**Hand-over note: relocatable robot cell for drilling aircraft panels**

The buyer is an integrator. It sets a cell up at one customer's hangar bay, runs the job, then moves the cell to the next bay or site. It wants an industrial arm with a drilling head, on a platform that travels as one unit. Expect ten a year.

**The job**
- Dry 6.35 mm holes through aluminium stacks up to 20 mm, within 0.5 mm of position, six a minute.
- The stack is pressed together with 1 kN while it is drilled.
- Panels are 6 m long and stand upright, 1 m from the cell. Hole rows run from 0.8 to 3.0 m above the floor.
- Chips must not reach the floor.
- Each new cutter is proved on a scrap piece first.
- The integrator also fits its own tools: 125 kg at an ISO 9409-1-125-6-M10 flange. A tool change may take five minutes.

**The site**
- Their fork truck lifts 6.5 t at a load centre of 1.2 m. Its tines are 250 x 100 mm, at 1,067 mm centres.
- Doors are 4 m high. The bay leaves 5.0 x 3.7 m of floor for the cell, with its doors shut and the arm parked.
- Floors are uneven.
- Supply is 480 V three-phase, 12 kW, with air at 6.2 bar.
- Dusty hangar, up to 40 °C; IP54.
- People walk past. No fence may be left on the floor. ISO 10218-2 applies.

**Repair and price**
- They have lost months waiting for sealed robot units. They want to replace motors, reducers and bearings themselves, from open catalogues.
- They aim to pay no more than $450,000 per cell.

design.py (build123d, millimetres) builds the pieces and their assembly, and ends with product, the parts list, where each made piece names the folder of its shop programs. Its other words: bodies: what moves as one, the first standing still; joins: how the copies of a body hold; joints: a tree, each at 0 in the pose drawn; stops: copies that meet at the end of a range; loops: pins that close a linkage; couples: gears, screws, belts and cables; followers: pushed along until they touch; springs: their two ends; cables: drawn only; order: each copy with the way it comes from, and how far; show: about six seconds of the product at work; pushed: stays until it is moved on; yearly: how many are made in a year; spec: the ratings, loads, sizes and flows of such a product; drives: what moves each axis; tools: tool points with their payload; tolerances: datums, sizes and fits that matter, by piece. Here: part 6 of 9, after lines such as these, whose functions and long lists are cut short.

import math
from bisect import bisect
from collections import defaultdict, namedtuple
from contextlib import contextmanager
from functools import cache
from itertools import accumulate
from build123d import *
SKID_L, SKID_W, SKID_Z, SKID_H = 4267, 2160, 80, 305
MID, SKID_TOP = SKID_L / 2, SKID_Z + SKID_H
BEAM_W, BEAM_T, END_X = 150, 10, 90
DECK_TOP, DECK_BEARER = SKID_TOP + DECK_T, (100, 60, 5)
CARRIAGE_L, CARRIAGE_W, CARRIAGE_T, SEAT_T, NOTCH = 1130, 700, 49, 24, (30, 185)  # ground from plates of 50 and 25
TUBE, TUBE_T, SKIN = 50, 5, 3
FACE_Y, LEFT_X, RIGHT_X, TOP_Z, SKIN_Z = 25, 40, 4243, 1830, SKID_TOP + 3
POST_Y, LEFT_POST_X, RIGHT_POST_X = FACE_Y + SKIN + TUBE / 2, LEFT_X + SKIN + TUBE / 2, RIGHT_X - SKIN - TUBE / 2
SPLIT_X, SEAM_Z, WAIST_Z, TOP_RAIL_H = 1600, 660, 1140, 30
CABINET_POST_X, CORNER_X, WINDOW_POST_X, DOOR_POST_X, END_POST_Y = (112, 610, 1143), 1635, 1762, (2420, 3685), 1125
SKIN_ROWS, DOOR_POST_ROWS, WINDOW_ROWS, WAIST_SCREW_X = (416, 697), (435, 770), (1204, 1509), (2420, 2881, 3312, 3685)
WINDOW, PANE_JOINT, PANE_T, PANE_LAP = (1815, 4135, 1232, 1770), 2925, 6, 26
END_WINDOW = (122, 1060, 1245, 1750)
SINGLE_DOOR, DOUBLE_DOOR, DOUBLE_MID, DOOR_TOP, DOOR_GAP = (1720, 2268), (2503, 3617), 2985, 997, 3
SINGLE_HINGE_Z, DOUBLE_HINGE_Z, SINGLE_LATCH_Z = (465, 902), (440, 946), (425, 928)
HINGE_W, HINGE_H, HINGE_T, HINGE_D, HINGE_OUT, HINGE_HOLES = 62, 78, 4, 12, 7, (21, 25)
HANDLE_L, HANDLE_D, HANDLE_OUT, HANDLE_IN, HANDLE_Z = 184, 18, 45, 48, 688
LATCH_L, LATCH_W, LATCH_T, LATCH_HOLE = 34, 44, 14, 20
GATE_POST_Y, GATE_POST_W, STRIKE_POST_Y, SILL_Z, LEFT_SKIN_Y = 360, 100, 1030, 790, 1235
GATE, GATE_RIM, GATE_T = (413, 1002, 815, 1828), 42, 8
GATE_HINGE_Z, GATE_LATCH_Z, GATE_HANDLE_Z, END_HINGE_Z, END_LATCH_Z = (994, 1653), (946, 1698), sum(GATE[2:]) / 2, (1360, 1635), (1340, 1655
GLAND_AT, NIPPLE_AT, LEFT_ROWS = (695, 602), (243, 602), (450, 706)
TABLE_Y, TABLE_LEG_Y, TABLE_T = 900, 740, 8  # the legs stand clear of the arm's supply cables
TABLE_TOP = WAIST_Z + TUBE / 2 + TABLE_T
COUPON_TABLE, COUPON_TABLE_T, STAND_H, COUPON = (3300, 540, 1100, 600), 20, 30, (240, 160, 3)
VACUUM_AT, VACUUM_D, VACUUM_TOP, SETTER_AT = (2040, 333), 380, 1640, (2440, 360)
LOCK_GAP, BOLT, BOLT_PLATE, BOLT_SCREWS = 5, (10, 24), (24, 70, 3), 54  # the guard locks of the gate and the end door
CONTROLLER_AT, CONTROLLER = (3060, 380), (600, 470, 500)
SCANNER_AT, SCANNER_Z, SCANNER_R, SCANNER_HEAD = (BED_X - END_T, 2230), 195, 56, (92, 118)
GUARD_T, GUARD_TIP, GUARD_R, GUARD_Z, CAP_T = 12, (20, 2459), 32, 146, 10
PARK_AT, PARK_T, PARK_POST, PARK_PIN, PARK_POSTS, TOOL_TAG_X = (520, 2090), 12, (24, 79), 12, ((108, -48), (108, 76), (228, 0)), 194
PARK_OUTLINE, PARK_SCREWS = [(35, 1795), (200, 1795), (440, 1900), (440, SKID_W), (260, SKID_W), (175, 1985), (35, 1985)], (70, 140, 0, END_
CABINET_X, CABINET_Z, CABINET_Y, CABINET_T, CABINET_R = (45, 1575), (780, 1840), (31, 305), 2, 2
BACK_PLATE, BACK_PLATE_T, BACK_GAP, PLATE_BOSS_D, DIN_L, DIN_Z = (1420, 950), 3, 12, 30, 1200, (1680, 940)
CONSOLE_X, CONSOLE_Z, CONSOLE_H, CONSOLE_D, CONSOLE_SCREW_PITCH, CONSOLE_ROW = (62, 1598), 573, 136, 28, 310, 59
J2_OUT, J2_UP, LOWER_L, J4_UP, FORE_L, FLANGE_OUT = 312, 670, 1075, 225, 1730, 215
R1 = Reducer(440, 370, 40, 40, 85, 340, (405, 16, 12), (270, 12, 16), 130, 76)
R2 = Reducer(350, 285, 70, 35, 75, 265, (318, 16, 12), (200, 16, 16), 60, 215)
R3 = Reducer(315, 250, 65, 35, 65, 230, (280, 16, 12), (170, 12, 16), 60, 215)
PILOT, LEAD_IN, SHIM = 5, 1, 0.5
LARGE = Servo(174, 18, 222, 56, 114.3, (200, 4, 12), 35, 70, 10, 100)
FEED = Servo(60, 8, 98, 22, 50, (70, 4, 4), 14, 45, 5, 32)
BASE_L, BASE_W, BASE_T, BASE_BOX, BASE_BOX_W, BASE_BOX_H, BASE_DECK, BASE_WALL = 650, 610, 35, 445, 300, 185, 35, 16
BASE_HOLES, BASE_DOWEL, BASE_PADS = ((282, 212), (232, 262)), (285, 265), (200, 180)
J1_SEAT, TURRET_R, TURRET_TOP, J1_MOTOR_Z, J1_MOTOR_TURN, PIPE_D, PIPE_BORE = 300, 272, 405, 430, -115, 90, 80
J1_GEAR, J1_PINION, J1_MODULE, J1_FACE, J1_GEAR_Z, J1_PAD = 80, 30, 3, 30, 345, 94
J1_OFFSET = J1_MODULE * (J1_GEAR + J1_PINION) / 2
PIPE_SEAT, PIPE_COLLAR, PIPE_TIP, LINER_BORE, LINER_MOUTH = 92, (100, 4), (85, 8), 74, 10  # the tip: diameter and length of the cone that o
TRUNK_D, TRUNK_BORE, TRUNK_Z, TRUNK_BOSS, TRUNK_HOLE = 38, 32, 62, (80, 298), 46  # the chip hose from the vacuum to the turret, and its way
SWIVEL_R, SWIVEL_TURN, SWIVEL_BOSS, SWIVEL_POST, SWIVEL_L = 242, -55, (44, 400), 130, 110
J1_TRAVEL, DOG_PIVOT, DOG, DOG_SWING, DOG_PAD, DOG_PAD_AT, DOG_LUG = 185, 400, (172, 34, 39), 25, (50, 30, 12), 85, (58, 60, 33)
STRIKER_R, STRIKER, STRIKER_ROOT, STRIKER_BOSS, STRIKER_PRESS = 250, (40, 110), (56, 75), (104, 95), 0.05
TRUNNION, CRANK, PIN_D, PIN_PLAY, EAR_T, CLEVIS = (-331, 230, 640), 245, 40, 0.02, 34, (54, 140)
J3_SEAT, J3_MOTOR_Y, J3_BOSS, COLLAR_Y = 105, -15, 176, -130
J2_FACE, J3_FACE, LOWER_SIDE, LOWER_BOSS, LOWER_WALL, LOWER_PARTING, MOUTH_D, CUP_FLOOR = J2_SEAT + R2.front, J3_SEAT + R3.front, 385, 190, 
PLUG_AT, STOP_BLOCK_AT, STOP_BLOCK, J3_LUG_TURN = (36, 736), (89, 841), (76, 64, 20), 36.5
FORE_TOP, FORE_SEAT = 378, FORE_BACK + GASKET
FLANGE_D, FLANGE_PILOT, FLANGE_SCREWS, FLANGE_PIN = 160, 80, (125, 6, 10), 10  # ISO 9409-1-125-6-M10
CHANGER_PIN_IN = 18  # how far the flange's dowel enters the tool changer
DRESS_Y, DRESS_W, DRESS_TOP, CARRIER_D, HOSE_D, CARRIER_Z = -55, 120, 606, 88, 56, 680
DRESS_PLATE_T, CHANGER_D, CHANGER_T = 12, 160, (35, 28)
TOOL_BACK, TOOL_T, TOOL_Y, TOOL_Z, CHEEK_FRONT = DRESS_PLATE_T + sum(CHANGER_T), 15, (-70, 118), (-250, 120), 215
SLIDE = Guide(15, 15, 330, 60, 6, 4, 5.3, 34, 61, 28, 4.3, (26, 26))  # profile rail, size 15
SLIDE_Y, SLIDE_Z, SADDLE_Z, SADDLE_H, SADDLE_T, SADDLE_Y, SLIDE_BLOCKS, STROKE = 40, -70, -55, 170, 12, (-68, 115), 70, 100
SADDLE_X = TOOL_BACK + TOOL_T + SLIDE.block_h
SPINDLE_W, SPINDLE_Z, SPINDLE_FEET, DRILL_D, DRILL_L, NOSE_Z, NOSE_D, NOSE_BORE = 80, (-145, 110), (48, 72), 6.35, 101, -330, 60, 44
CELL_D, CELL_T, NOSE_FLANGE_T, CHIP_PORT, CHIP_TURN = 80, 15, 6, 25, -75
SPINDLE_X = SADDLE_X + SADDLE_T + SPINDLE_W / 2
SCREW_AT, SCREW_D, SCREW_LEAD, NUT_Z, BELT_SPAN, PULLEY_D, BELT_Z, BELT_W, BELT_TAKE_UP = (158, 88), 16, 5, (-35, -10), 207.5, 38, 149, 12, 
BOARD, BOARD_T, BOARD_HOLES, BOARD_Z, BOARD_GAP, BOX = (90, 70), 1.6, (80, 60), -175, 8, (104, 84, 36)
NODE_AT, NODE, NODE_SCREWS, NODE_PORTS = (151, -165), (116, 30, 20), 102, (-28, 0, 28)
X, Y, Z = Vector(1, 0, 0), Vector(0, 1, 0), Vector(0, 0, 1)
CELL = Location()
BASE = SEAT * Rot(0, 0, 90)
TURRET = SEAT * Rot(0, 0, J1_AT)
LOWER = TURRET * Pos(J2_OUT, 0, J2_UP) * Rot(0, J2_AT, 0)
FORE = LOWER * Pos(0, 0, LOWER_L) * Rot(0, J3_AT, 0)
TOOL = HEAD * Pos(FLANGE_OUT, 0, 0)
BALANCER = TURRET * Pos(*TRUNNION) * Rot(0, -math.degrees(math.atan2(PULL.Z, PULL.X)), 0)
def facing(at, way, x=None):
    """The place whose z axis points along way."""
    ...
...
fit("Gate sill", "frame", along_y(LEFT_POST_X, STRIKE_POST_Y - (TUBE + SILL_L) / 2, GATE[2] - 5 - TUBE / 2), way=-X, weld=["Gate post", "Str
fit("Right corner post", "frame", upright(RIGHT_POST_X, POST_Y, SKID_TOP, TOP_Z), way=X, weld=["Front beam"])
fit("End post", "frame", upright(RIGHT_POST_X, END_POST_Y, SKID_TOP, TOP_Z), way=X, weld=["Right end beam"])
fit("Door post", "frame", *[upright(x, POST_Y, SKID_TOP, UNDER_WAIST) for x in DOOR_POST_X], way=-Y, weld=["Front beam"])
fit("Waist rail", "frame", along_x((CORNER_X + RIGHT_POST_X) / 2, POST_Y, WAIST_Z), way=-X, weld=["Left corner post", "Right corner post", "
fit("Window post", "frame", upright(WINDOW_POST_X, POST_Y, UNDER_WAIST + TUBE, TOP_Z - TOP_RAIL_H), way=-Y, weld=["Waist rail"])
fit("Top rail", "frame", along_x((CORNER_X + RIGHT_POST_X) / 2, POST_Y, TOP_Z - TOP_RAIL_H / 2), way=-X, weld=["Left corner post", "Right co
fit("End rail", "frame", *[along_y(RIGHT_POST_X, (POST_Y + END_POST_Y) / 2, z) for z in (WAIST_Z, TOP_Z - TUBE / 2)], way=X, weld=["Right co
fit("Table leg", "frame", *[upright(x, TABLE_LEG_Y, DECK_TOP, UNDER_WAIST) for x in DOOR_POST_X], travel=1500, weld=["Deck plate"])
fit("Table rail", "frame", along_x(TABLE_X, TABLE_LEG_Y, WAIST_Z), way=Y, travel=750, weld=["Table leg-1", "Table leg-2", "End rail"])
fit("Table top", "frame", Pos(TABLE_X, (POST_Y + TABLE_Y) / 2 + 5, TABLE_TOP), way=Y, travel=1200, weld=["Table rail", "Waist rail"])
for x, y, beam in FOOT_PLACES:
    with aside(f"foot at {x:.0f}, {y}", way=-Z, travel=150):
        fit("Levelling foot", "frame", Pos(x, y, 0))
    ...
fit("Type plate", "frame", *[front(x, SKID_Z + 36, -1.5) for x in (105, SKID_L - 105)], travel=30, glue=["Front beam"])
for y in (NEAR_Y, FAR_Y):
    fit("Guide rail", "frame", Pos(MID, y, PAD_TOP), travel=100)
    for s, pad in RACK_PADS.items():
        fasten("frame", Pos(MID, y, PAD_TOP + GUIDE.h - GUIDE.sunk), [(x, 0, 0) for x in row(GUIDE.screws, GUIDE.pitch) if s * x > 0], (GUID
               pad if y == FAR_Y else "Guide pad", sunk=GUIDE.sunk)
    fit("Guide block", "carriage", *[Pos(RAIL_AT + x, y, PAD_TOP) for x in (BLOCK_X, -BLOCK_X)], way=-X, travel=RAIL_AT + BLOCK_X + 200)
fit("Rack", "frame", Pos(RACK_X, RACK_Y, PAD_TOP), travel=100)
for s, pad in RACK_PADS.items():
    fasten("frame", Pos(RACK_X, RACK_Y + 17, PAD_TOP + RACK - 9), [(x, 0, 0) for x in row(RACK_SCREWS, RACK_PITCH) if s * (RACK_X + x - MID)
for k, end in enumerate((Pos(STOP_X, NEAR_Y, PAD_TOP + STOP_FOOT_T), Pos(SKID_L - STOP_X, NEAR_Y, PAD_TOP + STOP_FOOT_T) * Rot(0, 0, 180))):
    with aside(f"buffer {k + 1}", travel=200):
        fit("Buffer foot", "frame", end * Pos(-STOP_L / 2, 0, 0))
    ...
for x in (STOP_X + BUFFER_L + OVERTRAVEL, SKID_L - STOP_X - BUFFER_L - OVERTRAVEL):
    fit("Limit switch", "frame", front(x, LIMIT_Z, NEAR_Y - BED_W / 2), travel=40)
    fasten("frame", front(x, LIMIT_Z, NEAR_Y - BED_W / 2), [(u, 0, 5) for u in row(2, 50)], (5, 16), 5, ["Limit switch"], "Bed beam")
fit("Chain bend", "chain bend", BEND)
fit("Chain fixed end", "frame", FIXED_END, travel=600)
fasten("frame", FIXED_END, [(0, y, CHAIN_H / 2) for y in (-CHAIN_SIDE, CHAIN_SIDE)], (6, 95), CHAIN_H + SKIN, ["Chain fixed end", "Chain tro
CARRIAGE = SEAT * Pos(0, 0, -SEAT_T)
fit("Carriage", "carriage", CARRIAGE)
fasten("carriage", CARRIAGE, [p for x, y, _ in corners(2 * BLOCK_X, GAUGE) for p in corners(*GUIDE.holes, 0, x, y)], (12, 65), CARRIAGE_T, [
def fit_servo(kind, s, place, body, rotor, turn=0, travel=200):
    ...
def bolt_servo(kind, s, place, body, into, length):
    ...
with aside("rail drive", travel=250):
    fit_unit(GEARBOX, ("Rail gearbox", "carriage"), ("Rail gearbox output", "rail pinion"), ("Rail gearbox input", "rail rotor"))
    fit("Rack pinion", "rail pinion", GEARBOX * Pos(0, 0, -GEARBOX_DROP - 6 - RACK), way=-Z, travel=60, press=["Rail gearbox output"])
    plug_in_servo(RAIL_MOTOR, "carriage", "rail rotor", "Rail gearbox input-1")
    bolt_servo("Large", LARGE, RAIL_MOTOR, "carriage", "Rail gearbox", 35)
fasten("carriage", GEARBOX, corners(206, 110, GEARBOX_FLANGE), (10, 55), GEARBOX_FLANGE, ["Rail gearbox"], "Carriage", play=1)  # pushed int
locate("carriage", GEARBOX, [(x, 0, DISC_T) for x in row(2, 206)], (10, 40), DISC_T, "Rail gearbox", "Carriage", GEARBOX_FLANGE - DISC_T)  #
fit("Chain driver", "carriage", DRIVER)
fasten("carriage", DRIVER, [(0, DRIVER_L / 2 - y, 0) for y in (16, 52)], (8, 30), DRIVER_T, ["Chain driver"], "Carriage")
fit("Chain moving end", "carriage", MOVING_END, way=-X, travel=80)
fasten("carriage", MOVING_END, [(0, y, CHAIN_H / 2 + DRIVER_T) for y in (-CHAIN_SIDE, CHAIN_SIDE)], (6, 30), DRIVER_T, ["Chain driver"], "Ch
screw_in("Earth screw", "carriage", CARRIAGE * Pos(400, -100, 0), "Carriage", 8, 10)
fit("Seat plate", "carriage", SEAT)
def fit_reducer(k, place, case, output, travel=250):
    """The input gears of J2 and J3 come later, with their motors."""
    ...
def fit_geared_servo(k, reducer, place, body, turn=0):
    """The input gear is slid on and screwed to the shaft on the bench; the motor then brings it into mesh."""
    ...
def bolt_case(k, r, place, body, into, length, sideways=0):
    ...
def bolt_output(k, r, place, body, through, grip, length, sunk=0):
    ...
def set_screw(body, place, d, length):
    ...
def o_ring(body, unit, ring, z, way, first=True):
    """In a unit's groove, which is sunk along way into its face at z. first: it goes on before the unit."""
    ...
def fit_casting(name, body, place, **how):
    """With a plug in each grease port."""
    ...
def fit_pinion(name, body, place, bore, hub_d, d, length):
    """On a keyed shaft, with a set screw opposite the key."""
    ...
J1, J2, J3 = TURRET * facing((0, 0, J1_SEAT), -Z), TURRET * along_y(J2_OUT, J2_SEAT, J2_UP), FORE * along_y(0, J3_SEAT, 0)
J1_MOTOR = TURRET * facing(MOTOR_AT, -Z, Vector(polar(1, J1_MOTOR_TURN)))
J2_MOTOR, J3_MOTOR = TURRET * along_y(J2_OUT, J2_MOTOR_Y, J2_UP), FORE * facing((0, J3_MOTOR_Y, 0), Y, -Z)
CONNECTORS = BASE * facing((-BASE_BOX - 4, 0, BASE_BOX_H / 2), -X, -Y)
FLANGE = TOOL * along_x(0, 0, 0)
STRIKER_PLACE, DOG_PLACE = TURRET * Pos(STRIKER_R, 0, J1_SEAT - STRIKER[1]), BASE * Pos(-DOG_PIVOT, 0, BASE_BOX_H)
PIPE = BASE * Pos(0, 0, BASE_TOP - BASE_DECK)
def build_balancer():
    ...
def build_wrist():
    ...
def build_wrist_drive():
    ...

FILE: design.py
with aside("arm", travel=1200):  # its cap screws are of class 12.9
    fit_casting("Turret", "turret", TURRET)
    fit("Pipe seal", "turret", TURRET * Pos(0, 0, GEAR_ROOM_TOP), way=-Z, travel=130, press=["Turret"])
    o_ring("turret", J1, case_ring(R1), 0, 1)
    with aside("J1 reducer", J1, travel=150):
        fit_reducer(1, J1, "turret", "carriage")
        wheel = TURRET * Pos(0, 0, J1_GEAR_Z) * Rot(0, 0, J1_MOTOR_TURN)
        fit("J1 gear", "J1 input", wheel, travel=50)
        fasten("J1 input", wheel, ring_of(*J1_GEAR_SCREWS[:2], J1_FACE), (J1_GEAR_SCREWS[2], 35), J1_FACE - PILOT, ["J1 gear"], "J1 reducer input")
    bolt_case(1, R1, J1, "turret", "Turret", 65)
    fit("Stop pin", "turret", STRIKER_PLACE, way=-Z, travel=100, press=["Turret"])
    place = STRIKER_PLACE * along_x(0, 0, STRIKER[1] + STRIKER_ROOT[1] - 12)  # the screw's hole vents the socket while the pin goes in
    hole("Turret", "tap", point(place, (0, 0, STRIKER_BOSS[0] / 2)), -heading(place, Z), 8, (STRIKER_BOSS[0] - STRIKER_ROOT[0]) / 2 + 1)
    set_screw("turret", place * Pos(0, 0, (STRIKER_ROOT[0] + STRIKER_PRESS) / 2 + 10), 8, 10)
    o_ring("carriage", J1, OUTPUT_RINGS[R1], R1.front, -1, False)
    with aside("arm base", BASE, -Z, 250):  # it goes on over two guide studs in the reducer, which lead the pipe into its seal
        fit_casting("Arm base", "carriage", BASE)
        fit("Cable pipe", "carriage", PIPE, way=-Z, travel=430, press=["Arm base"])  # against a tubular anvil on the base's deck
    bolt_output(1, R1, J1, "carriage", "Arm base", BASE_DECK - 2, 60, sunk=2)
    fit("Pipe liner", "carriage", PIPE * Pos(0, 0, PIPE_L), PIPE * facing((0, 0, -PIPE_COLLAR[1]), -Z), travel=40, glue=["Cable pipe"])
    STEPS[-1][-2] = {"put": ["Pipe liner-1"], "path": [[0, 0, 60], listed(heading(TURRET, -Y) * 400)]}  # in from the side, under the rear stop lug
    for name, link, place, into in (("Base loom clamp", "carriage", PIPE * facing((-166, 0, 0), -Z, Y), "Arm base"), ("Turret loom clamp", "turret", TURRET * Pos(-100, 290, J1_SEAT + 48), "Turret")):
        fit(name, link, place, travel=200)
        fasten(link, place, [(x, 0, 6) for x in row(2, 2 * clamp_row(name)[1] + 18)], (6, 16), 6, [name], into)
    fit("Trunk grommet", "carriage", BASE * along_y(0, TRUNK_BOSS[1], TRUNK_Z), travel=40, press=["Arm base"])
    fit("Dog buffer", "carriage", *[BASE * place for place in DOG_LUGS], travel=20, glue=["Arm base"])
    fit("Stop dog", "stop dog", DOG_PLACE * Pos(0, 0, DOG[2] + 0.1), way=-X, travel=250)
    hole("Stop dog", "ream", point(DOG_PLACE, (0, 0, DOG[2] + 0.1)), -Z, DOG_SCREW[0], DOG[2] + 1)
    screw_in("Dog screw", "carriage", DOG_PLACE, "Arm base", *DOG_SCREW[1:])
    fit("Connector plate", "carriage", CONNECTORS, travel=40)
    fasten("carriage", CONNECTORS, corners(BASE_BOX_W - 42, BASE_BOX_H - 70), (6, 16), 4, ["Connector plate"], "Arm base")
    for x in (-75, 0):
        fit("Base connector", "carriage", CONNECTORS * Pos(x, 0, 0), travel=60)
        fasten("carriage", CONNECTORS * Pos(x, 0, 6), [(0, y, 0) for y in (-54, 54)], (4, 10), 6, ["Base connector"], "Connector plate")
    fit("Grommet", "carriage", CONNECTORS * Pos(78, 30, 0), travel=20, press=["Connector plate"])
    fit("Encoder battery", "carriage", CONNECTORS * Pos(78, -28, 0), travel=60)
    fasten("carriage", CONNECTORS * Pos(78, -28, 4), [(x, 0, 0) for x in (-34, 34)], (4, 10), 4, ["Encoder battery"], "Connector plate")
    o_ring("turret", J1_MOTOR, MOTOR_RING, 0, -1)
    with aside("J1 motor", J1_MOTOR, -Z, 450):
        _, rotor, _ = fit_servo("Large", LARGE, J1_MOTOR, "turret", "J1 rotor", 180 / J1_PINION)
        fit_pinion("J1 pinion", "J1 rotor", PLACE[rotor] * Pos(0, 0, PINION_GAP), LARGE.shaft, 62, 8, 10)
    bolt_servo("Large", LARGE, J1_MOTOR, "turret", "Turret", 35)
    screw_in("Hose swivel", "turret", TURRET * Rot(0, 0, SWIVEL_TURN) * Pos(SWIVEL_R, 0, SWIVEL_BOSS[1]) * Rot(0, 0, -90), "Turret", 12, 18)
    for place in (Pos(-128, -5, TURRET_TOP) * Rot(0, 0, 90), Rot(0, 0, J1_MOTOR_TURN) * facing((J1_OFFSET + 50, J1_PAD, J1_MOTOR_Z - 24), Y, Z)):
        screw_in("Servo cable clip", "turret", TURRET * place, "Turret", 6, 8)

    o_ring("turret", J2, case_ring(R2), 0, 1)
    fit_reducer(2, J2, "turret", "lower arm")
    bolt_case(2, R2, J2, "turret", "Turret", 65)
    o_ring("turret", J2_MOTOR, MOTOR_RING, 0, -1)
    fit_geared_servo(2, J2, J2_MOTOR, "turret")
    bolt_servo("Large", LARGE, J2_MOTOR, "turret", "Turret", 35)
    fit("Lower arm", "lower arm", LOWER, way=Y, travel=400)
    bolt_output(2, R2, J2, "lower arm", "Lower arm", CUP_FLOOR - 2, 60, sunk=2)
    fit("Core plug", "lower arm", LOWER * facing((PLUG_AT[0], J3_FACE - 4, PLUG_AT[1]), -Y), travel=30, press=["Lower arm"])
    for x, face, z in STOP_PADS:
        block = LOWER * facing((x, face - STOP_BLOCK[2], z), -Y)
        fit("Stop block", "lower arm", block, travel=30)
        fasten("lower arm", block, [(u, 0, -11) for u in row(2, 38)], (10, 30), STOP_BLOCK[2] - 11, ["Stop block"], "Lower arm", sunk=11)
        pin("lower arm", block, [(0, v, 0) for v in row(2, 34)], (12, 40), -Z, ["Stop block"], ["Lower arm"], hard=True)

    with aside("balancer", BALANCER, -X, 700):
        build_balancer()
    for side, y in ((-Y, EAR_Y[0]), (Y, EAR_Y[1] + EAR_T)):
        place = TURRET * facing((TRUNNION[0], y, TRUNNION[2]), side)
        fit("Trunnion pin", "turret", place, travel=90)
        fasten("turret", place, ring_of(*PIN_SCREWS[:2], PIN_FLANGE_T), (PIN_SCREWS[2], 30), PIN_FLANGE_T, ["Trunnion pin"], "Turret")
    place = LOWER * along_y(-CRANK, TRUNNION[1] + CLEVIS[1] / 2, 0)
    fit("Crank pin", "lower arm", place, travel=170)
    hole("Crank pin", "tap", point(place, (0, 0, PIN_FLANGE_T)), -heading(place, Z), 12, 20)  # for a puller
    fasten("lower arm", place, ring_of(*PIN_SCREWS[:2], PIN_FLANGE_T), (PIN_SCREWS[2], 30), PIN_FLANGE_T, ["Crank pin"], "Lower arm")

    with aside("forearm", FORE, -Y, 400):
        fit_casting("Forearm", "forearm", FORE)
        hole("Forearm", "tap", point(FORE, FORE_BOSS_AT), heading(FORE, Y), 6, 8)
        for a, grow in ELBOW_PADS:
            for x in row(2, 32):
                hole("Forearm", "tap", point(FORE * Rot(0, a, 0), (x, -4, -J3_BOSS - grow)), heading(FORE * Rot(0, a, 0), Z), 8, 10)
        o_ring("forearm", J3, case_ring(R3), 0, 1)
        fit_reducer(3, J3, "forearm", "lower arm")
        bolt_case(3, R3, J3, "forearm", "Forearm", 65)
        o_ring("forearm", J3_MOTOR, MOTOR_RING, 0, -1)
        fit_geared_servo(3, J3, J3_MOTOR, "forearm", -90)
        bolt_servo("Large", LARGE, J3_MOTOR, "forearm", "Forearm", 40)
        build_wrist()
        build_wrist_drive()
    bolt_output(3, R3, J3, "lower arm", "Lower arm", CUP_FLOOR - 2, 60, sunk=2)
    for k, z in enumerate((0, LOWER_L)):
        place = LOWER * along_y(0, LOWER_SIDE + COVER_T, z)
        with aside(f"arm cover {k + 1}", place, travel=40):
            fit("Arm cover", "lower arm", place)
            fit("Loom grommet", "lower arm", place, travel=30, snap=["Arm cover"])
        fasten("lower arm", place, ring_of(*COVER_SCREWS[:2]), (COVER_SCREWS[2], 16), COVER_T, ["Arm cover"], "Lower arm")
        screw_in("Hose clip", "lower arm", place * Pos(CLIP_X, 0, 0), "Arm cover", 6, 8)

pin("carriage", BASE, [(s * BASE_DOWEL[0], s * BASE_DOWEL[1], BASE_T) for s in (-1, 1)], (16, 80), -Z, ["Arm base"], ["Seat plate", "Carriage"])
fasten("carriage", BASE, [p for dx, dy in BASE_HOLES for p in corners(2 * dx, 2 * dy, BASE_T - 2)], (20, 90), BASE_T - 2 + SEAT_T, ["Arm base", "Seat plate"], "Carriage", sunk=2, sideways=150)
for x, y, turn in ((-500, -290, 25), (-450, -40, -55)):
    screw_in("Trunk clip", "carriage", CARRIAGE * Pos(x, y, 0) * Rot(0, 0, turn), "Carriage", 6, 8)

# ---------------------------------------------------------------- drilling head and dress pack
with aside("dress plate", FLANGE, travel=60):
    fit("Dress plate", "flange", FLANGE * Pos(0, 0, DRESS_PLATE_T))
    for name, (at, _), d in (("Hose end clamp", LOBES[1], HOSE_D), ("Carrier end clamp", LOBES[2], CARRIER_D)):
        place = FLANGE * facing((*at, 0), -Z)
        fit(name, "flange", place, travel=30)
        fasten("flange", place, ring_of(d + END_CLAMP_SCREWS, 4, END_CLAMP_T), (5, 16), END_CLAMP_T, [name], "Dress plate")
MASTER = FLANGE * Pos(0, 0, DRESS_PLATE_T)
pin("flange", MASTER, [(FLANGE_SCREWS[0] / 2, 0, CHANGER_PIN_IN)], (FLANGE_PIN, 40), -Z, ["Tool flange"], ["Dress plate"])
fit_unit(MASTER, ("Changer master", "flange"), ("Changer air module", "flange"), travel=50)
hole("Changer master", "clear", point(MASTER, (FLANGE_SCREWS[0] / 2, 0, 0)), heading(MASTER, Z), FLANGE_PIN + 0.05, CHANGER_PIN_IN + 1)
for p in ring_of(*FLANGE_SCREWS[:2]):
    hole("Tool flange", "tap", point(FLANGE, p), -heading(FLANGE, Z), FLANGE_SCREWS[2], FLANGE_T + PILOT + 4)
fasten("flange", MASTER, ring_of(*FLANGE_SCREWS[:2], CHANGER_T[0] - 11), (FLANGE_SCREWS[2], 55), CHANGER_T[0] - 11 + DRESS_PLATE_T, ["Changer master", "Dress plate"], "Tool flange", sunk=11)
SADDLE, SPINDLE_PLACE = TOOL * along_x(SADDLE_X + SADDLE_T, sum(SADDLE_Y) / 2, SADDLE_Z), TOOL * Pos(SPINDLE_X, 0, 0)
FEED_SCREW, FEED_MOTOR = TOOL * Pos(*SCREW_AT), TOOL * Pos(*FEED_MOTOR_AT, TOOL_Z[1]) * Rot(0, 0, -90)
BOARD_PLACE = TOOL * facing((TOOL_BACK, 0, BOARD_Z), -X, -Y)
CHEEKS, BOXED = (TOOL_Y[0] - TOOL_T / 2, TOOL_Y[1] + TOOL_T / 2), ("Head back plate", "Head cheek")
PLATE_EDGE = [(TOOL_BACK + TOOL_T / 2, sum(TOOL_Y) / 2 + y) for y in row(3, 44)] + [(x, y) for x in (TOOL_BACK + 25, CHEEK_FRONT - 8) for y in CHEEKS]
NOSE, CHIP_WAY = SPINDLE_PLACE * Pos(0, 0, NOSE_TOP) * Rot(0, 0, CHIP_TURN), SPINDLE_PLACE * Rot(0, 0, CHIP_TURN) * along_x(TAIL_R[0], 0, CHIP_Z)

with aside("drilling head", TOOL, X, 60):
    fit("Head back plate", "flange", TOOL * along_x(TOOL_BACK + TOOL_T, sum(TOOL_Y) / 2, sum(TOOL_Z) / 2))
    fit("Changer tool plate", "flange", MASTER * Pos(0, 0, CHANGER_T[0]), way=-Z, travel=40)
    fasten("flange", FLANGE, ring_of(*FLANGE_SCREWS[:2], TOOL_BACK + TOOL_T - 9), (8, 20), TOOL_T - 9, ["Head back plate"], "Changer tool plate", sunk=9)
    locate("flange", FLANGE, [(0, y, TOOL_BACK + TOOL_T) for y in row(2, 90)], (8, 24), TOOL_T, "Head back plate", "Changer tool plate")
    for y in (-SLIDE_Y, SLIDE_Y):
        place = TOOL * facing((TOOL_BACK + TOOL_T, y, SLIDE_Z), X, Z)
        fit("Feed rail", "flange", place, travel=40)
        fasten("flange", place, [(x, 0, SLIDE.h - SLIDE.sunk) for x in row(SLIDE.screws, SLIDE.pitch)], (SLIDE.screw, 16), SLIDE.h - SLIDE.sunk, ["Feed rail"], "Head back plate", sunk=SLIDE.sunk)
        fit("Feed block", "feed", *[place * Pos(SADDLE_Z - SLIDE_Z + x, 0, 0) for x in row(2, SLIDE_BLOCKS)], way=X, travel=280)
    with aside("saddle", SADDLE, travel=60):
        fit("Saddle", "feed", SADDLE)
        fit("Nut block", "feed", TOOL * Pos(*NUT_BLOCK_MID, NUT_Z[1]), way=X, travel=40)
        fasten("feed", TOOL, [(SADDLE_X, SCREW_AT[1] + y, sum(NUT_Z) / 2) for y in (-19, 19)], (6, 30), SADDLE_T, ["Saddle"], "Nut block", out=-X)
    fasten("feed", TOOL, [(SADDLE_X + SADDLE_T - 5, y + dy, SADDLE_Z + z + dz) for y, z, _ in corners(2 * SLIDE_Y, SLIDE_BLOCKS) for dy, dz, _ in corners(*SLIDE.holes) if abs(y + dy) < 50 or y < 0 or z < 0],
           (4, 12), SADDLE_T - 5, ["Saddle"], "Feed block", out=X, sunk=5)
    with aside("spindle", TOOL, X, 100):
        fit_unit(SPINDLE_PLACE, ("Spindle", "feed"), ("Spindle rotor", "spindle"))
        fit("Drill bit", "spindle", SPINDLE_PLACE, way=-Z, travel=50, press=["Spindle rotor"])
    fasten("feed", TOOL, [(SADDLE_X + SADDLE_T + 10, y, SADDLE_Z + z) for y, z, _ in corners(2 * SPINDLE_FEET[0], 2 * SPINDLE_FEET[1])], (6, 20), 10, ["Spindle"], "Saddle", out=X)
    for y, out in zip(CHEEKS, (-Y, Y)):
        cheek = TOOL * facing(((TOOL_BACK + CHEEK_FRONT) / 2, y - TOOL_T / 2, sum(TOOL_Z) / 2), -Y)
        fit("Head cheek", "flange", cheek, way=Z * -out.Y, travel=8)
        fasten("flange", TOOL, [Vector(TOOL_BACK + TOOL_T / 2, y, z) + out * TOOL_T / 2 for z in (95, 60, -70, -140, -225)], (6, 30), TOOL_T, ["Head cheek"], "Head back plate", out=out)
    with aside("top plate", TOOL, travel=160):
        fit("Head top plate", "flange", TOOL * Pos(*middle(TOP_PLATE), PLATE_TOP))
        screw_in("Feed buffer", "flange", TOOL * facing((SPINDLE_X, 0, TOOL_Z[1]), -Z), "Head top plate", 5, 8)
        fit_servo("Feed", FEED, FEED_MOTOR, "flange", "feed rotor", travel=80)
        spots = ring_of(*FEED.screws[:2], TOOL_T)  # the motor slides on these wide holes to tension the belt
        fasten("flange", FEED_MOTOR * Pos(0, 0, -TOOL_T - FEED.flange), spots, (4, 30), FEED.flange + TOOL_T, ["Feed motor"], None, out=-Z)
        for p in spots:
            hole("Head top plate", "clear", point(FEED_MOTOR, p), -heading(FEED_MOTOR, Z), 4 + 2 * BELT_TAKE_UP, TOOL_T)
        fit("Wide washer", "flange", *[FEED_MOTOR * Pos(p) for p in spots], travel=12)
        lock_nuts("flange", [FEED_MOTOR * Pos(p) * Pos(0, 0, 1) for p in spots], 4)
    for spots, into in zip((PLATE_EDGE[:3], PLATE_EDGE[3:]), BOXED):
        fasten("flange", TOOL, [(x, y, PLATE_TOP) for x, y in spots], (6, 30), TOOL_T, ["Head top plate"], into)
    fit_unit(FEED_SCREW, ("Ball screw", "feed screw"), ("Ball nut", "feed", Pos(0, 0, NUT_Z[1])), ("Screw bearing", "flange", Pos(0, 0, PLATE_TOP)), travel=330)
    fasten("feed", FEED_SCREW, ring_of(38, 4, NUT_Z[0], 0), (4, 30), NUT_Z[1] - NUT_Z[0], ["Nut block"], "Ball nut", out=-Z)
    fasten("flange", FEED_SCREW, ring_of(60, 4, PLATE_TOP + 6), (4, 16), 6, ["Screw bearing"], "Head top plate")
    with aside("belt drive", TOOL, travel=40):
        for shaft, place in (("feed screw", FEED_SCREW * Pos(0, 0, BELT_Z)), ("feed rotor", FEED_MOTOR * Pos(0, 0, BELT_Z - TOOL_Z[1]))):
            fit_pinion("Feed pulley", shaft, place, PULLEY_BORE, PULLEY_D, 4, 8)
        STEPS[-1].append({"put": [copy("Feed belt", "flange", TOOL * Pos(SCREW_AT[0], SCREW_AT[1] - BELT_SPAN / 2, BELT_Z))], "in_place": "wound"})
    guard = TOOL * Pos(SCREW_AT[0], middle(TOP_PLATE)[1], PLATE_TOP)
    fit("Belt guard", "flange", guard, travel=50)
    fasten("flange", guard, [(s * GUARD_EAR, 0, GUARD_WALL + 0.5) for s in (-1, 1)], (4, 12), GUARD_WALL + 0.5, ["Belt guard"], "Head top plate")
    with aside("pressure foot", TOOL, -Z, 60):
        fit("Pressure foot", "flange", TOOL * Pos(*middle(FOOT_PLATE), TOOL_Z[0]))
        fit("Load cell", "flange", NOSE, way=-Z, travel=20)
        fasten("flange", NOSE, ring_of(60, 4, CELL_T + TOOL_T, 0), (4, 20), TOOL_T, ["Pressure foot"], "Load cell")
        fit("Nose piece", "flange", NOSE, way=-Z, travel=40)
        fasten("flange", NOSE, ring_of(70, 4, -NOSE_FLANGE_T), (4, 12), NOSE_FLANGE_T, ["Nose piece"], "Load cell", out=-Z)
        hole("Nose piece", "clear", point(CHIP_WAY, (0, 0, NOSE_D / 2 - TAIL_R[0])), -heading(CHIP_WAY, Z), CHIP_PORT, NOSE_D / 2 - 15)
        fit("Hose tail", "flange", CHIP_WAY, travel=30, glue=["Nose piece"])
        fit("Camera", "flange", TOOL * Pos(*CAMERA_AT, TOOL_Z[0] - TOOL_T), way=-Z, travel=40)
        fasten("flange", TOOL * Pos(*CAMERA_AT, TOOL_Z[0]), [(x, 0, 0) for x in (-10, 10)], (4, 20), TOOL_T, ["Pressure foot"], "Camera")
        for x, y in SENSORS:
            place = TOOL * Pos(x, y, TOOL_Z[0])
            hole("Pressure foot", "clear", place.position, -heading(place, Z), SENSOR_D + 0.5, TOOL_T)
            fit("Distance sensor", "flange", place, travel=40)
            fit("Sensor nut", "flange", place * Pos(0, 0, -TOOL_T), way=-Z, travel=20)
        for x, y in PARK_POSTS:
            hole("Pressure foot", "clear", point(TOOL, (x, y, TOOL_Z[0])), -heading(TOOL, Z), PARK_PIN + 0.5, TOOL_T)
        screw_in("Feed buffer", "flange", TOOL * Pos(SADDLE_X + SADDLE_T / 2, 0, TOOL_Z[0]), "Pressure foot", 5, 8)
    for spots, into in zip((PLATE_EDGE[:3], PLATE_EDGE[3:]), BOXED):
        fasten("flange", TOOL, [(x, y, TOOL_Z[0] - TOOL_T) for x, y in spots], (6, 30), TOOL_T, ["Pressure foot"], into, out=-Z)
    node = TOOL * along_y(NODE_AT[0], TOOL_Y[1] + TOOL_T, NODE_AT[1])
    fit("Head node", "flange", node, travel=30)
    fasten("flange", node, [(x, 0, 5) for x in row(2, NODE_SCREWS)], (4, 12), 5, ["Head node"], "Head cheek-2")
    fit("Gate actuator", "flange", TOOL * facing((TOOL_TAG_X, TOOL_Y[1] + TOOL_T, TOOL_TAG_Z), Y, Z), travel=20, glue=["Head cheek-2"])  # the tool stand reads it
    fit("Board spacer", "flange", *[BOARD_PLACE * Pos(p) for p in corners(*BOARD_HOLES)], travel=30)
    fit("Sensor board", "flange", BOARD_PLACE * Pos(0, 0, BOARD_GAP), travel=40)
    fasten("flange", BOARD_PLACE, corners(*BOARD_HOLES, BOARD_GAP + BOARD_T), (3, 16), BOARD_GAP + BOARD_T, [], "Head back plate")
    fit("Board cover", "flange", BOARD_PLACE, travel=60)
    fasten("flange", BOARD_PLACE, [(s * (BOX[0] / 2 + BOX_EAR), 0, BOX_WALL) for s in (-1, 1)], (4, 12), BOX_WALL, ["Board cover"], "Head back plate")

fit("Dress bracket", "forearm", *[FORE * facing((DRESS_MID, DRESS_Y, FORE_TOP), -Z) * Rot(0, 0, a) * Pos(0, (DRESS_W - DRESS_FOOT) / 2) for a in (0, 180)], way=-Z, travel=100)
fasten("forearm", FORE, [(x, DRESS_Y + y, FORE_TOP + DRESS_T) for x in DRESS_PADS for y in (-25, 25)], (8, 20), DRESS_T, ["Dress bracket"], "Forearm")
JUNCTION = FORE * along_y(DRESS_MID - 40, DRESS_Y + DRESS_W / 2, FORE_TOP + 110)
fit("Elbow junction box", "forearm", JUNCTION, travel=100)
fasten("forearm", JUNCTION, [(x, 0, 4) for x in (-90, 90)], (6, 16), 4, ["Elbow junction box"], "Dress bracket")
fit_unit(FORE, ("Dress guide", "forearm"), ("Cable carrier", "forearm"), ("Chip hose", "forearm"), ("Hose sleeve", "forearm"), travel=120)  # both conduits bend and slide in the guide; their run over the elbow is drawn stiff
for s in (-1, 1):
    fasten("forearm", FORE, [(DRESS_MID + x, DRESS_Y + s * DRESS_W / 2, GUIDE_SCREW_Z) for x in row(3, 160)], (6, 16), DRESS_T, ["Dress bracket"], "Dress guide", out=Y * s)

# ---------------------------------------------------------------- services and the coupon table
CONTROLLER_PLACE, VACUUM_PLACE, AIR_PLACE = Pos(*CONTROLLER_AT, DECK_TOP), Pos(*VACUUM_AT, DECK_TOP), Pos(280, 420, DECK_TOP)
fit("Arm controller", "frame", CONTROLLER_PLACE, way=-Y, travel=700)
fasten("frame", CONTROLLER_PLACE, corners(CONTROLLER[0] + 40, CONTROLLER[1] - 120, 6), (8, 14), 6, ["Arm controller"], "Deck plate")
fit_unit(VACUUM_PLACE, ("Vacuum drum", "frame"), ("Vacuum head", "frame"), ("Vacuum bin", "vacuum bin"), way=Y, travel=300)
fasten("frame", VACUUM_PLACE, ring_of(VACUUM_D + 34, 4, 5), (8, 14), 5, ["Vacuum drum"], "Deck plate")
fit("Air unit", "frame", AIR_PLACE, travel=500)
fasten("frame", AIR_PLACE, [(x, -22, 4) for x in (-48, 48)], (6, 16), 4, ["Air unit"], "Deck plate")
screw_in("Earth screw", "frame", Pos(975, 215, DECK_TOP), "Deck plate", 8, 10)
STANDS = corners(COUPON_TABLE[2] - 100, COUPON_TABLE[3] - 100, 0, *COUPON_TABLE[:2])
BENCH_TOP = TABLE_TOP + STAND_H + COUPON_TABLE_T
fit("Table stand", "frame", *[Pos(x, y, TABLE_TOP) for x, y, _ in STANDS], travel=60)
fit("Coupon table", "frame", Pos(*COUPON_TABLE[:2], BENCH_TOP), way=Y, travel=800)
fasten("frame", Pos(0, 0, BENCH_TOP), STANDS, (8, 60), STAND_H + COUPON_TABLE_T, ["Coupon table"], "Table top")
fit("Coupon", "frame", Pos(*COUPON_AT, BENCH_TOP + COUPON[2]), way=Y, travel=400)
fasten("frame", Pos(*COUPON_AT, BENCH_TOP + COUPON[2]), corners(COUPON[0] - 26, COUPON[1] - 24), (6, 16), COUPON[2], ["Coupon"], "Coupon table")
fit("Tool setter", "frame", Pos(*SETTER_AT, TABLE_TOP))
fasten("frame", Pos(*SETTER_AT, TABLE_TOP + 10), [(0, y, 0) for y in (-26, 26)], (6, 16), 10, ["Tool setter"], "Table top")
SETTER_LEAD = Vector(SETTER_AT[0] + 90, SETTER_AT[1], TABLE_TOP)
grommet("frame", Pos(SETTER_LEAD), "Table top", TABLE_T)
END_DOOR_LEAD = Vector(RIGHT_POST_X - 90, END_PANE[0] + 90, TABLE_TOP)
grommet("frame", Pos(END_DOOR_LEAD), "Table top", TABLE_T)


# ---------------------------------------------------------------- skins, panes and doors
def screw_skin(name, wall, spots):
    """spots: {frame member: [(along the wall, height), ...]}"""
    for member, points in spots.items():
        fasten("frame", wall, [(u, v, 0) for u, v in points], (5, 10), SKIN, [name], member, head="Button")


def rim(edges, count, inset, z):
    """Points along a pane's upper and lower edges."""
    a, b, c, d = edges
    return [((a + b) / 2 + u, v, z) for u in row(count, (b - a - 6 * inset) / (count - 1)) for v in (c + inset, d - inset)]


def stand_off(name, pane, wall, points):
    """Studs pressed flush into a skin. The pane's screws clamp on them, and leave it room to swell."""
    for p in points:
        place = wall * facing((*p[:2], 0), -Z)
        fit("Pane standoff", "frame", place, way=-Z, travel=15, press=[name])
        for piece, d in ((name, STANDOFF_D), (pane, STANDOFF_D + 2)):
            hole(piece, "clear", place.position, heading(place, Z), d, SKIN + PANE_T)


DOOR_SWITCHES = {door: Pos(x, FACE_Y + SKIN + 18 + DOOR_SWITCH_GAP, SKID_TOP) for door, x in (("vacuum door", SINGLE_DOOR[1] - 18), ("left door", DOUBLE_MID - 84), ("right door", DOUBLE_MID + 36))}
for place in DOOR_SWITCHES.values():  # each stands on the frame, and reads the tag on the leaf at its -y side
    fit("Door switch", "frame", place, travel=40)
    fasten("frame", place, [(x, 0, 5) for x in (26, 48)], (5, 16), 5, ["Door switch"], "Front beam")
END_LOCK = Pos(RIGHT_X - PANE_T - GATE_T - LOCK_GAP - 16, END_DOOR_LEAD.Y, WAIST_Z + TUBE / 2) * Rot(0, 0, 180)
fit("End door lock", "frame", END_LOCK, travel=40)
fasten("frame", END_LOCK, [(0, y, 8) for y in (-30, 30)], (5, 16), 8, ["End door lock"], "End rail")
FRONT_WALL, LEFT_WALL, RIGHT_WALL = front(0, 0), left(0, 0), right(0, 0)
SKIN_STUDS = [(member, along_y(x, FACE_Y, z)) for member, x, z in (
    *[("Top rail", (CORNER_X + RIGHT_POST_X) / 2 + x, TOP_Z - TOP_RAIL_H / 2) for x in row(5, 480)], *[("Right corner post", RIGHT_POST_X, z) for z in (*DOOR_POST_ROWS, *WINDOW_ROWS, WINDOW[3])],
    *[("Left corner post", CORNER_X, z) for z in (WINDOW_ROWS[0], WINDOW[3])])]  # where the skin shows no screws it is held from behind
with aside("front wall", way=-Y, travel=100):
    fit("Front skin", "frame", front(*middle(FRONT_SKIN)))
    fit("Skin stud", "frame", *[place for _, place in SKIN_STUDS], way=-Z, travel=25, press=["Front skin"])
    for name, edges in (("Left pane", LEFT_PANE), ("Right pane", RIGHT_PANE)):
        fit(name, "frame", front(*middle(edges), FACE_Y + SKIN), way=-Z, travel=40)
        spots = rim(edges, 3, PANE_LAP / 2, -SKIN - PANE_T)
        stand_off("Front skin", name, FRONT_WALL, spots)
        fasten("frame", FRONT_WALL, spots, (5, 8), 0, [], None, out=-Z, head="Flange")
    grip = front(RIGHT_POST_X - 62, sum(WINDOW[2:]) / 2)
    fit("Handle", "frame", grip, travel=40)
    fasten("frame", grip, [(0, y, -SKIN) for y in row(2, HANDLE_L)], (8, 20), SKIN, ["Front skin"], "Handle", out=-Z, head="Button")
screw_skin("Front skin", FRONT_WALL, {"Left corner post": [(CORNER_X, z) for z in SKIN_ROWS], "Window post": [(WINDOW_POST_X, z) for z in WINDOW_ROWS],
                                     "Top rail": [(WINDOW_POST_X, TOP_Z - TOP_RAIL_H / 2)], "Door post": [(x, z) for x in DOOR_POST_X for z in DOOR_POST_ROWS], "Waist rail": [(x, WAIST_Z) for x in WAIST_SCREW_X]})
for member, place in SKIN_STUDS:  # a socket reaches each nut through the tube's far wall
    hole("Front skin", "clear", place.position, Y, 5, SKIN)
    hole(member, "clear", point(place, (0, 0, SKIN)), Y, 7, TUBE_T + 1)
    hole(member, "clear", point(place, (0, 0, SKIN + TUBE)), -Y, SOCKET_WAY_D, TUBE_T + 1)
    fit(standard("Washer M5", "make_washer()", "ISO7089 M5", finish="zinc steel"), "frame", place * Pos(0, 0, SKIN + TUBE_T), travel=TUBE)
lock_nuts("frame", [place * Pos(0, 0, SKIN + TUBE_T + 1) for _, place in SKIN_STUDS], 5, TUBE)
with aside("right wall", way=X, travel=100):
    fit("Right skin", "frame", right(*middle(RIGHT_SKIN)))
screw_skin("Right skin", RIGHT_WALL, {post: [(y, z) for z in (LEFT_ROWS[0], UNDER_WAIST - 60, END_WINDOW[3] - 30)] for post, y in (("Right corner post", POST_Y), ("End post", END_POST_Y))})

for name, edges, rows in (("Lower skin", LOWER_SKIN, (SKIN_ROWS[0], CONSOLE_Z)), ("Upper skin", UPPER_SKIN, SKIN_ROWS[1:])):
    with aside(name.lower(), way=-Y, travel=60):
        fit(name, "frame", front(*middle(edges)))
        if name == "Upper skin":
            fit("Lead gland", "frame", front(*CONSOLE_LEAD), travel=20, press=["Upper skin"])
    screw_skin(name, FRONT_WALL, {"Cabinet post": [(x, z) for x in CABINET_POST_X for z in rows]})
with aside("left wall", way=-X, travel=100):
    fit("Left skin", "frame", left(-middle(LEFT_SKIN)[0], middle(LEFT_SKIN)[1]))
    for name, nut, at in (("Cord gland", "Gland nut", GLAND_AT), ("Air nipple", "Ring nut", NIPPLE_AT)):
        fit(name, "frame", left(*at), travel=40)
        fit(nut, "frame", left(*at, LEFT_X + SKIN), way=-Z, travel=40)
screw_skin("Left skin", LEFT_WALL, {post: [(-y, z) for z in LEFT_ROWS] for post, y in (("Gate post", GATE_POST_Y + 23), ("Strike post", STRIKE_POST_Y))})

DOORS = {}


def hang(body, leaf, jamb, hinges, latches, kind="Latch", pane=()):
    """Screws a door's hinges and latches on. In their frames the jamb lies toward -x of a hinge and toward +x of a latch."""
    (out, spread), extra = HINGE_HOLES, PANE_T * len(pane)
    for place in hinges:
        fixed, moving = fit_unit(place, ("Hinge fixed leaf", "frame"), ("Hinge moving leaf", body), travel=40)
        fasten("frame", place, [(-out, y, HINGE_T) for y in (-spread, spread)], (5, 10), HINGE_T, [fixed], jamb[0], head="Button")
        fasten(body, place, [(out, y, HINGE_T) for y in (-spread, spread)], (5, 18 if pane else 10), HINGE_T + extra, [moving, *pane], leaf, head="Button")
    for place in latches:
        keeper, catch = fit_unit(place, (f"{kind} keeper", "frame"), (kind, body), travel=40)
        fasten("frame", place, [(LATCH_HOLE + 2, 0, LATCH_T - 4)], (5, 16), LATCH_T - 4, [keeper], jamb[1])
        fasten(body, place, [(-LATCH_HOLE - 2, 0, LATCH_T - 4)], (5, 25 if pane else 16), LATCH_T - 4 + extra, [catch, *pane], leaf)
    DOORS[body] = (hinges[0] * facing((0, 0, HINGE_OUT), -Y), [catch, keeper])


def fit_handle(body, place, through, grip):
    fit("Handle", body, place, travel=40)
    fasten(body, place, [(0, y, -grip) for y in row(2, HANDLE_L)], (8, 20), grip, through, "Handle", out=-Z, head="Button")


def fit_tag(body, leaf):
    fit("Gate actuator", body, DOOR_SWITCHES[body] * facing((0, -18 - DOOR_SWITCH_GAP, DOOR_SWITCH_EYE), Y), travel=20, glue=[leaf])


def fit_bolt(body, frame, place):
    fit("Lock bolt", body, place, travel=20)
    fasten(body, place, [(0, y, BOLT_PLATE[2]) for y in row(2, BOLT_SCREWS)], (5, 10), BOLT_PLATE[2], ["Lock bolt"], frame, head="Button")


def glaze(body, frame, pane, face, edges, count, inset=0):
    """A pane on its frame, with the handle at the face's -x side. inset: each corner has two screws, so far from it."""
    w, h = edges[1] - edges[0] - GATE_RIM, edges[3] - edges[2] - GATE_RIM
    fit(frame, body, face * Pos(0, 0, -PANE_T))
    fit(pane, body, face, travel=40)
    stiles = [(u, v, 0) for u in row(2, w) for v in row(count, (h - 2 * inset) / (count - 1)) if u > 0 or v]
    spots = stiles + [(u, v, 0) for u in (row(3, w / 2 - inset) if inset else [0]) for v in row(2, h)]
    fit("Pane sleeve", body, *[face * Pos(u, v, -PANE_T) for u, v, _ in spots], travel=12)
    fasten(body, face, spots, (5, 14), PANE_T, [pane], frame, head="Flange", play=3.5)
    for y in row(2, HANDLE_L):  # the handle stands on the frame
        hole(pane, "clear", point(face, (-w / 2, y, 0)), -heading(face, Z), HANDLE_D + 2, PANE_T)
    fit_handle(body, face * Pos(-w / 2, 0, -PANE_T), [frame], GATE_T)


for name, edges, side, heights, latches in (
        ("Vacuum door", SINGLE_LEAF, X, SINGLE_HINGE_Z, [front(SINGLE_DOOR[1] - DOOR_GAP / 2, z) for z in SINGLE_LATCH_Z]),
        ("Left door", LEFT_LEAF, X, DOUBLE_HINGE_Z, [front(DOUBLE_MID - 36, DOOR_TOP - DOOR_GAP / 2, toward=Z)]),
        ("Right door", RIGHT_LEAF, -X, DOUBLE_HINGE_Z, [front(DOUBLE_MID + 36, DOOR_TOP - DOOR_GAP / 2, toward=Z)])):
    hung, free = edges[:2][::round(side.X)]
    with aside(name.lower(), way=-Y, travel=60):
        fit(name, name.lower(), front(*middle(edges)))
        fit_tag(name.lower(), name)
        fit_handle(name.lower(), front(free - side.X * HANDLE_IN, HANDLE_Z), [name], SKIN)
    hang(name.lower(), name, ("Front skin", "Front skin"), [front(hung - side.X * DOOR_GAP / 2, z, toward=side) for z in heights], latches)

GATE_X = LEFT_X + SKIN
SWITCH = facing((GATE_X + PANE_T + GATE_T + LOCK_GAP + 16, STRIKE_POST_Y - TUBE / 2, GATE_HANDLE_Z), -Y)
fit("Gate switch", "frame", SWITCH, way=-X, travel=100)
fasten("frame", SWITCH, [(0, y, 8) for y in (-30, 30)], (5, 16), 8, ["Gate switch"], "Strike post")
with aside("gate", way=-X, travel=80):
    glaze("gate", "Gate frame", "Gate pane", left(*middle(GATE), GATE_X), GATE, 5, 30)
    fit_bolt("gate", "Gate frame", SWITCH * along_x(-16 - LOCK_GAP, 0, GATE_LOCK_EYE) * Rot(0, 0, 90))
hang("gate", "Gate frame", ("Gate post", "Strike post"), [left(GATE[0] - DOOR_GAP / 2, z, GATE_X, Y) for z in GATE_HINGE_Z], [left(GATE[1] + DOOR_GAP / 2, z, GATE_X, Y) for z in GATE_LATCH_Z], "Gate latch", ["Gate pane"])
with aside("end door", way=X, travel=80):
    glaze("end door", "End pane frame", "End pane", right(*middle(END_PANE)), END_PANE, 3)
    fit_bolt("end door", "End pane frame", END_LOCK * along_x(-16 - LOCK_GAP, 0, END_LOCK_EYE) * Rot(0, 0, 90))
hang("end door", "End pane frame", ("Right skin", "Right skin"), [right(END_WINDOW[1] - DOOR_GAP / 2, z, toward=-Y) for z in END_HINGE_Z],
     [right(END_WINDOW[0] + DOOR_GAP / 2, z, toward=-Y) for z in END_LATCH_Z], "Gate latch", ["End pane"])
END_DOOR_STOP = [nearest(f"Button screw M5x{length}", Vector(RIGHT_X, END_WINDOW[1], END_HINGE_Z[0] - HINGE_HOLES[1])) for length in (18, 10)]

SCANNER_WAYS = []
for x, beam in END_BEAMS.items():
    side = math.copysign(1, MID - x)
    for name, z, up, seat in (("Upper guard", SKID_TOP, Z, beam), ("Lower guard", GUARD_Z, -Z, "Guard ledge")):
        guard = Pos(x, GUARD_ROOT, z + up.Z * GUARD_T / 2) * Rot(0, 0 if side > 0 else 180, 0) * Pos(0, 0, GUARD_T / 2)
        fit(name, "frame", guard, way=up * side, travel=40)
        spot = lambda p: (*tuple(point(guard, p))[:2], z + up.Z * GUARD_T)
        fasten("frame", CELL, [spot(p) for p in GUARD_SCREWS[name]], (8, 20), GUARD_T, [name], seat, out=up)
        screw_in("Guard bumper", "frame", facing(spot((GUARD_TIP[0] - END_X, GUARD_TIP[1] - GUARD_ROOT, 0)), up), name, 10, 11)
    SCANNER_WAYS.append((Vector(x - side * 15, 700, SKID_TOP), Vector(x, SKID_W, SCANNER_Z + 30)))  # its cable runs inside the beam
    grommet("frame", Pos(SCANNER_WAYS[-1][0]), beam, BEAM_T + 1)
    grommet("frame", facing(SCANNER_WAYS[-1][1], Y), "Beam cap", CAP_T)
    cover = facing((x - side * (BEAM_W / 2 + 8), SKID_W - 113, 268), X * -side, Y)
    fit("Junction cover", "frame", cover, travel=40)
    fasten("frame", cover, corners(170, 150), (8, 20), 8, ["Junction cover"], beam, head="Button")
    scanner = Pos(x + side * (SCANNER_AT[0] - END_X), SCANNER_AT[1], SCANNER_Z)
    bracket = Pos(0, 0, sum(SCANNER_HEAD) / 2) * Rot(0, 0 if side > 0 else 180, 0)
    fit_unit(scanner, ("Safety scanner", "frame"), ("Scanner window", "frame"), ("Scanner bracket", "frame", bracket), way=Y, travel=350)
    fasten("frame", scanner * bracket, [(END_X - SCANNER_AT[0], SKID_W - SCANNER_AT[1] + 8, z) for z in row(2, SCANNER_SCREWS)], (6, 16), 8, ["Scanner bracket"], "Beam cap", out=Y)

# ---------------------------------------------------------------- tool stand
PARK_TOP = SKID_TOP + PARK_T
PARKED = Pos(*PARK_AT, PARK_TOP + PARK_POST[1] + TOOL_T - TOOL_Z[0]) * Rot(0, 0, 180)  # the flange's place when the head stands on its posts
with aside("tool stand", travel=100):
    fit("Tool stand", "frame", Pos(0, 0, PARK_TOP))
    posts = [(*tuple(point(PARKED, p))[:2], PARK_TOP) for p in PARK_POSTS]
    fit("Stand post", "frame", *map(Pos, posts), travel=40)
    fasten("frame", Pos(0, 0, -PARK_T), posts, (8, 30), PARK_T, ["Tool stand"], "Stand post", out=-Z)
    place = PARKED * Pos(TOOL_TAG_X, TOOL_Y[1] + TOOL_T + 18 + DOOR_SWITCH_GAP, TOOL_TAG_Z - DOOR_SWITCH_EYE)
    STAND_SWITCH = fit("Door switch", "frame", place, travel=40)
    fasten("frame", place, [(x, 0, 5) for x in (26, 48)], (5, 16), 5, ["Door switch"], "Tool stand")
fasten("frame", Pos(0, 0, PARK_TOP), corners(*PARK_SCREWS), (10, 30), PARK_T, ["Tool stand"], "Left end beam")
STAND_LEAD = (SCANNER_WAYS[0][0] + Y * 80, Vector(END_X + BEAM_W / 2, 2030, SKID_TOP - 70))
grommet("frame", Pos(STAND_LEAD[0]), "Left end beam", BEAM_T + 1)
grommet("frame", facing(STAND_LEAD[1], X), "Left end beam", BEAM_T + 1)

# ---------------------------------------------------------------- cabinet
PLATE_Y = CABINET_Y[1] - CABINET_T - BACK_GAP - BACK_PLATE_T
PLATE_CORNERS = corners(BACK_PLATE[0] - 60, BACK_PLATE[1] - 60, 0, *CABINET_MID)
BREAKERS = [1270 + x for x in row(4, 60)]
MODULES = (("Breaker", BREAKERS[2:], 0), ("Branch breaker", BREAKERS[1::-1], 0), ("Contactor", (1080, 1020), 0), ("Power supply", (935,), 0), ("Fuse module", (840,), 0),
           ("Safety controller", (680,), 0), ("Network switch", (500,), 0), ("Terminal strip", (1000, 600), 1), ("Branch breaker", (250, 320), 1), ("Feed breaker", (390,), 1), ("Contactor", (1230,), 1),
           ("Distribution block", (1350,), 1))
UNITS = (("Rail amplifier", 250), ("Feed amplifier", 400), ("Spindle inverter", 560), ("Braking resistor", 700), ("Braking resistor", 800), ("Vision computer", 1250))
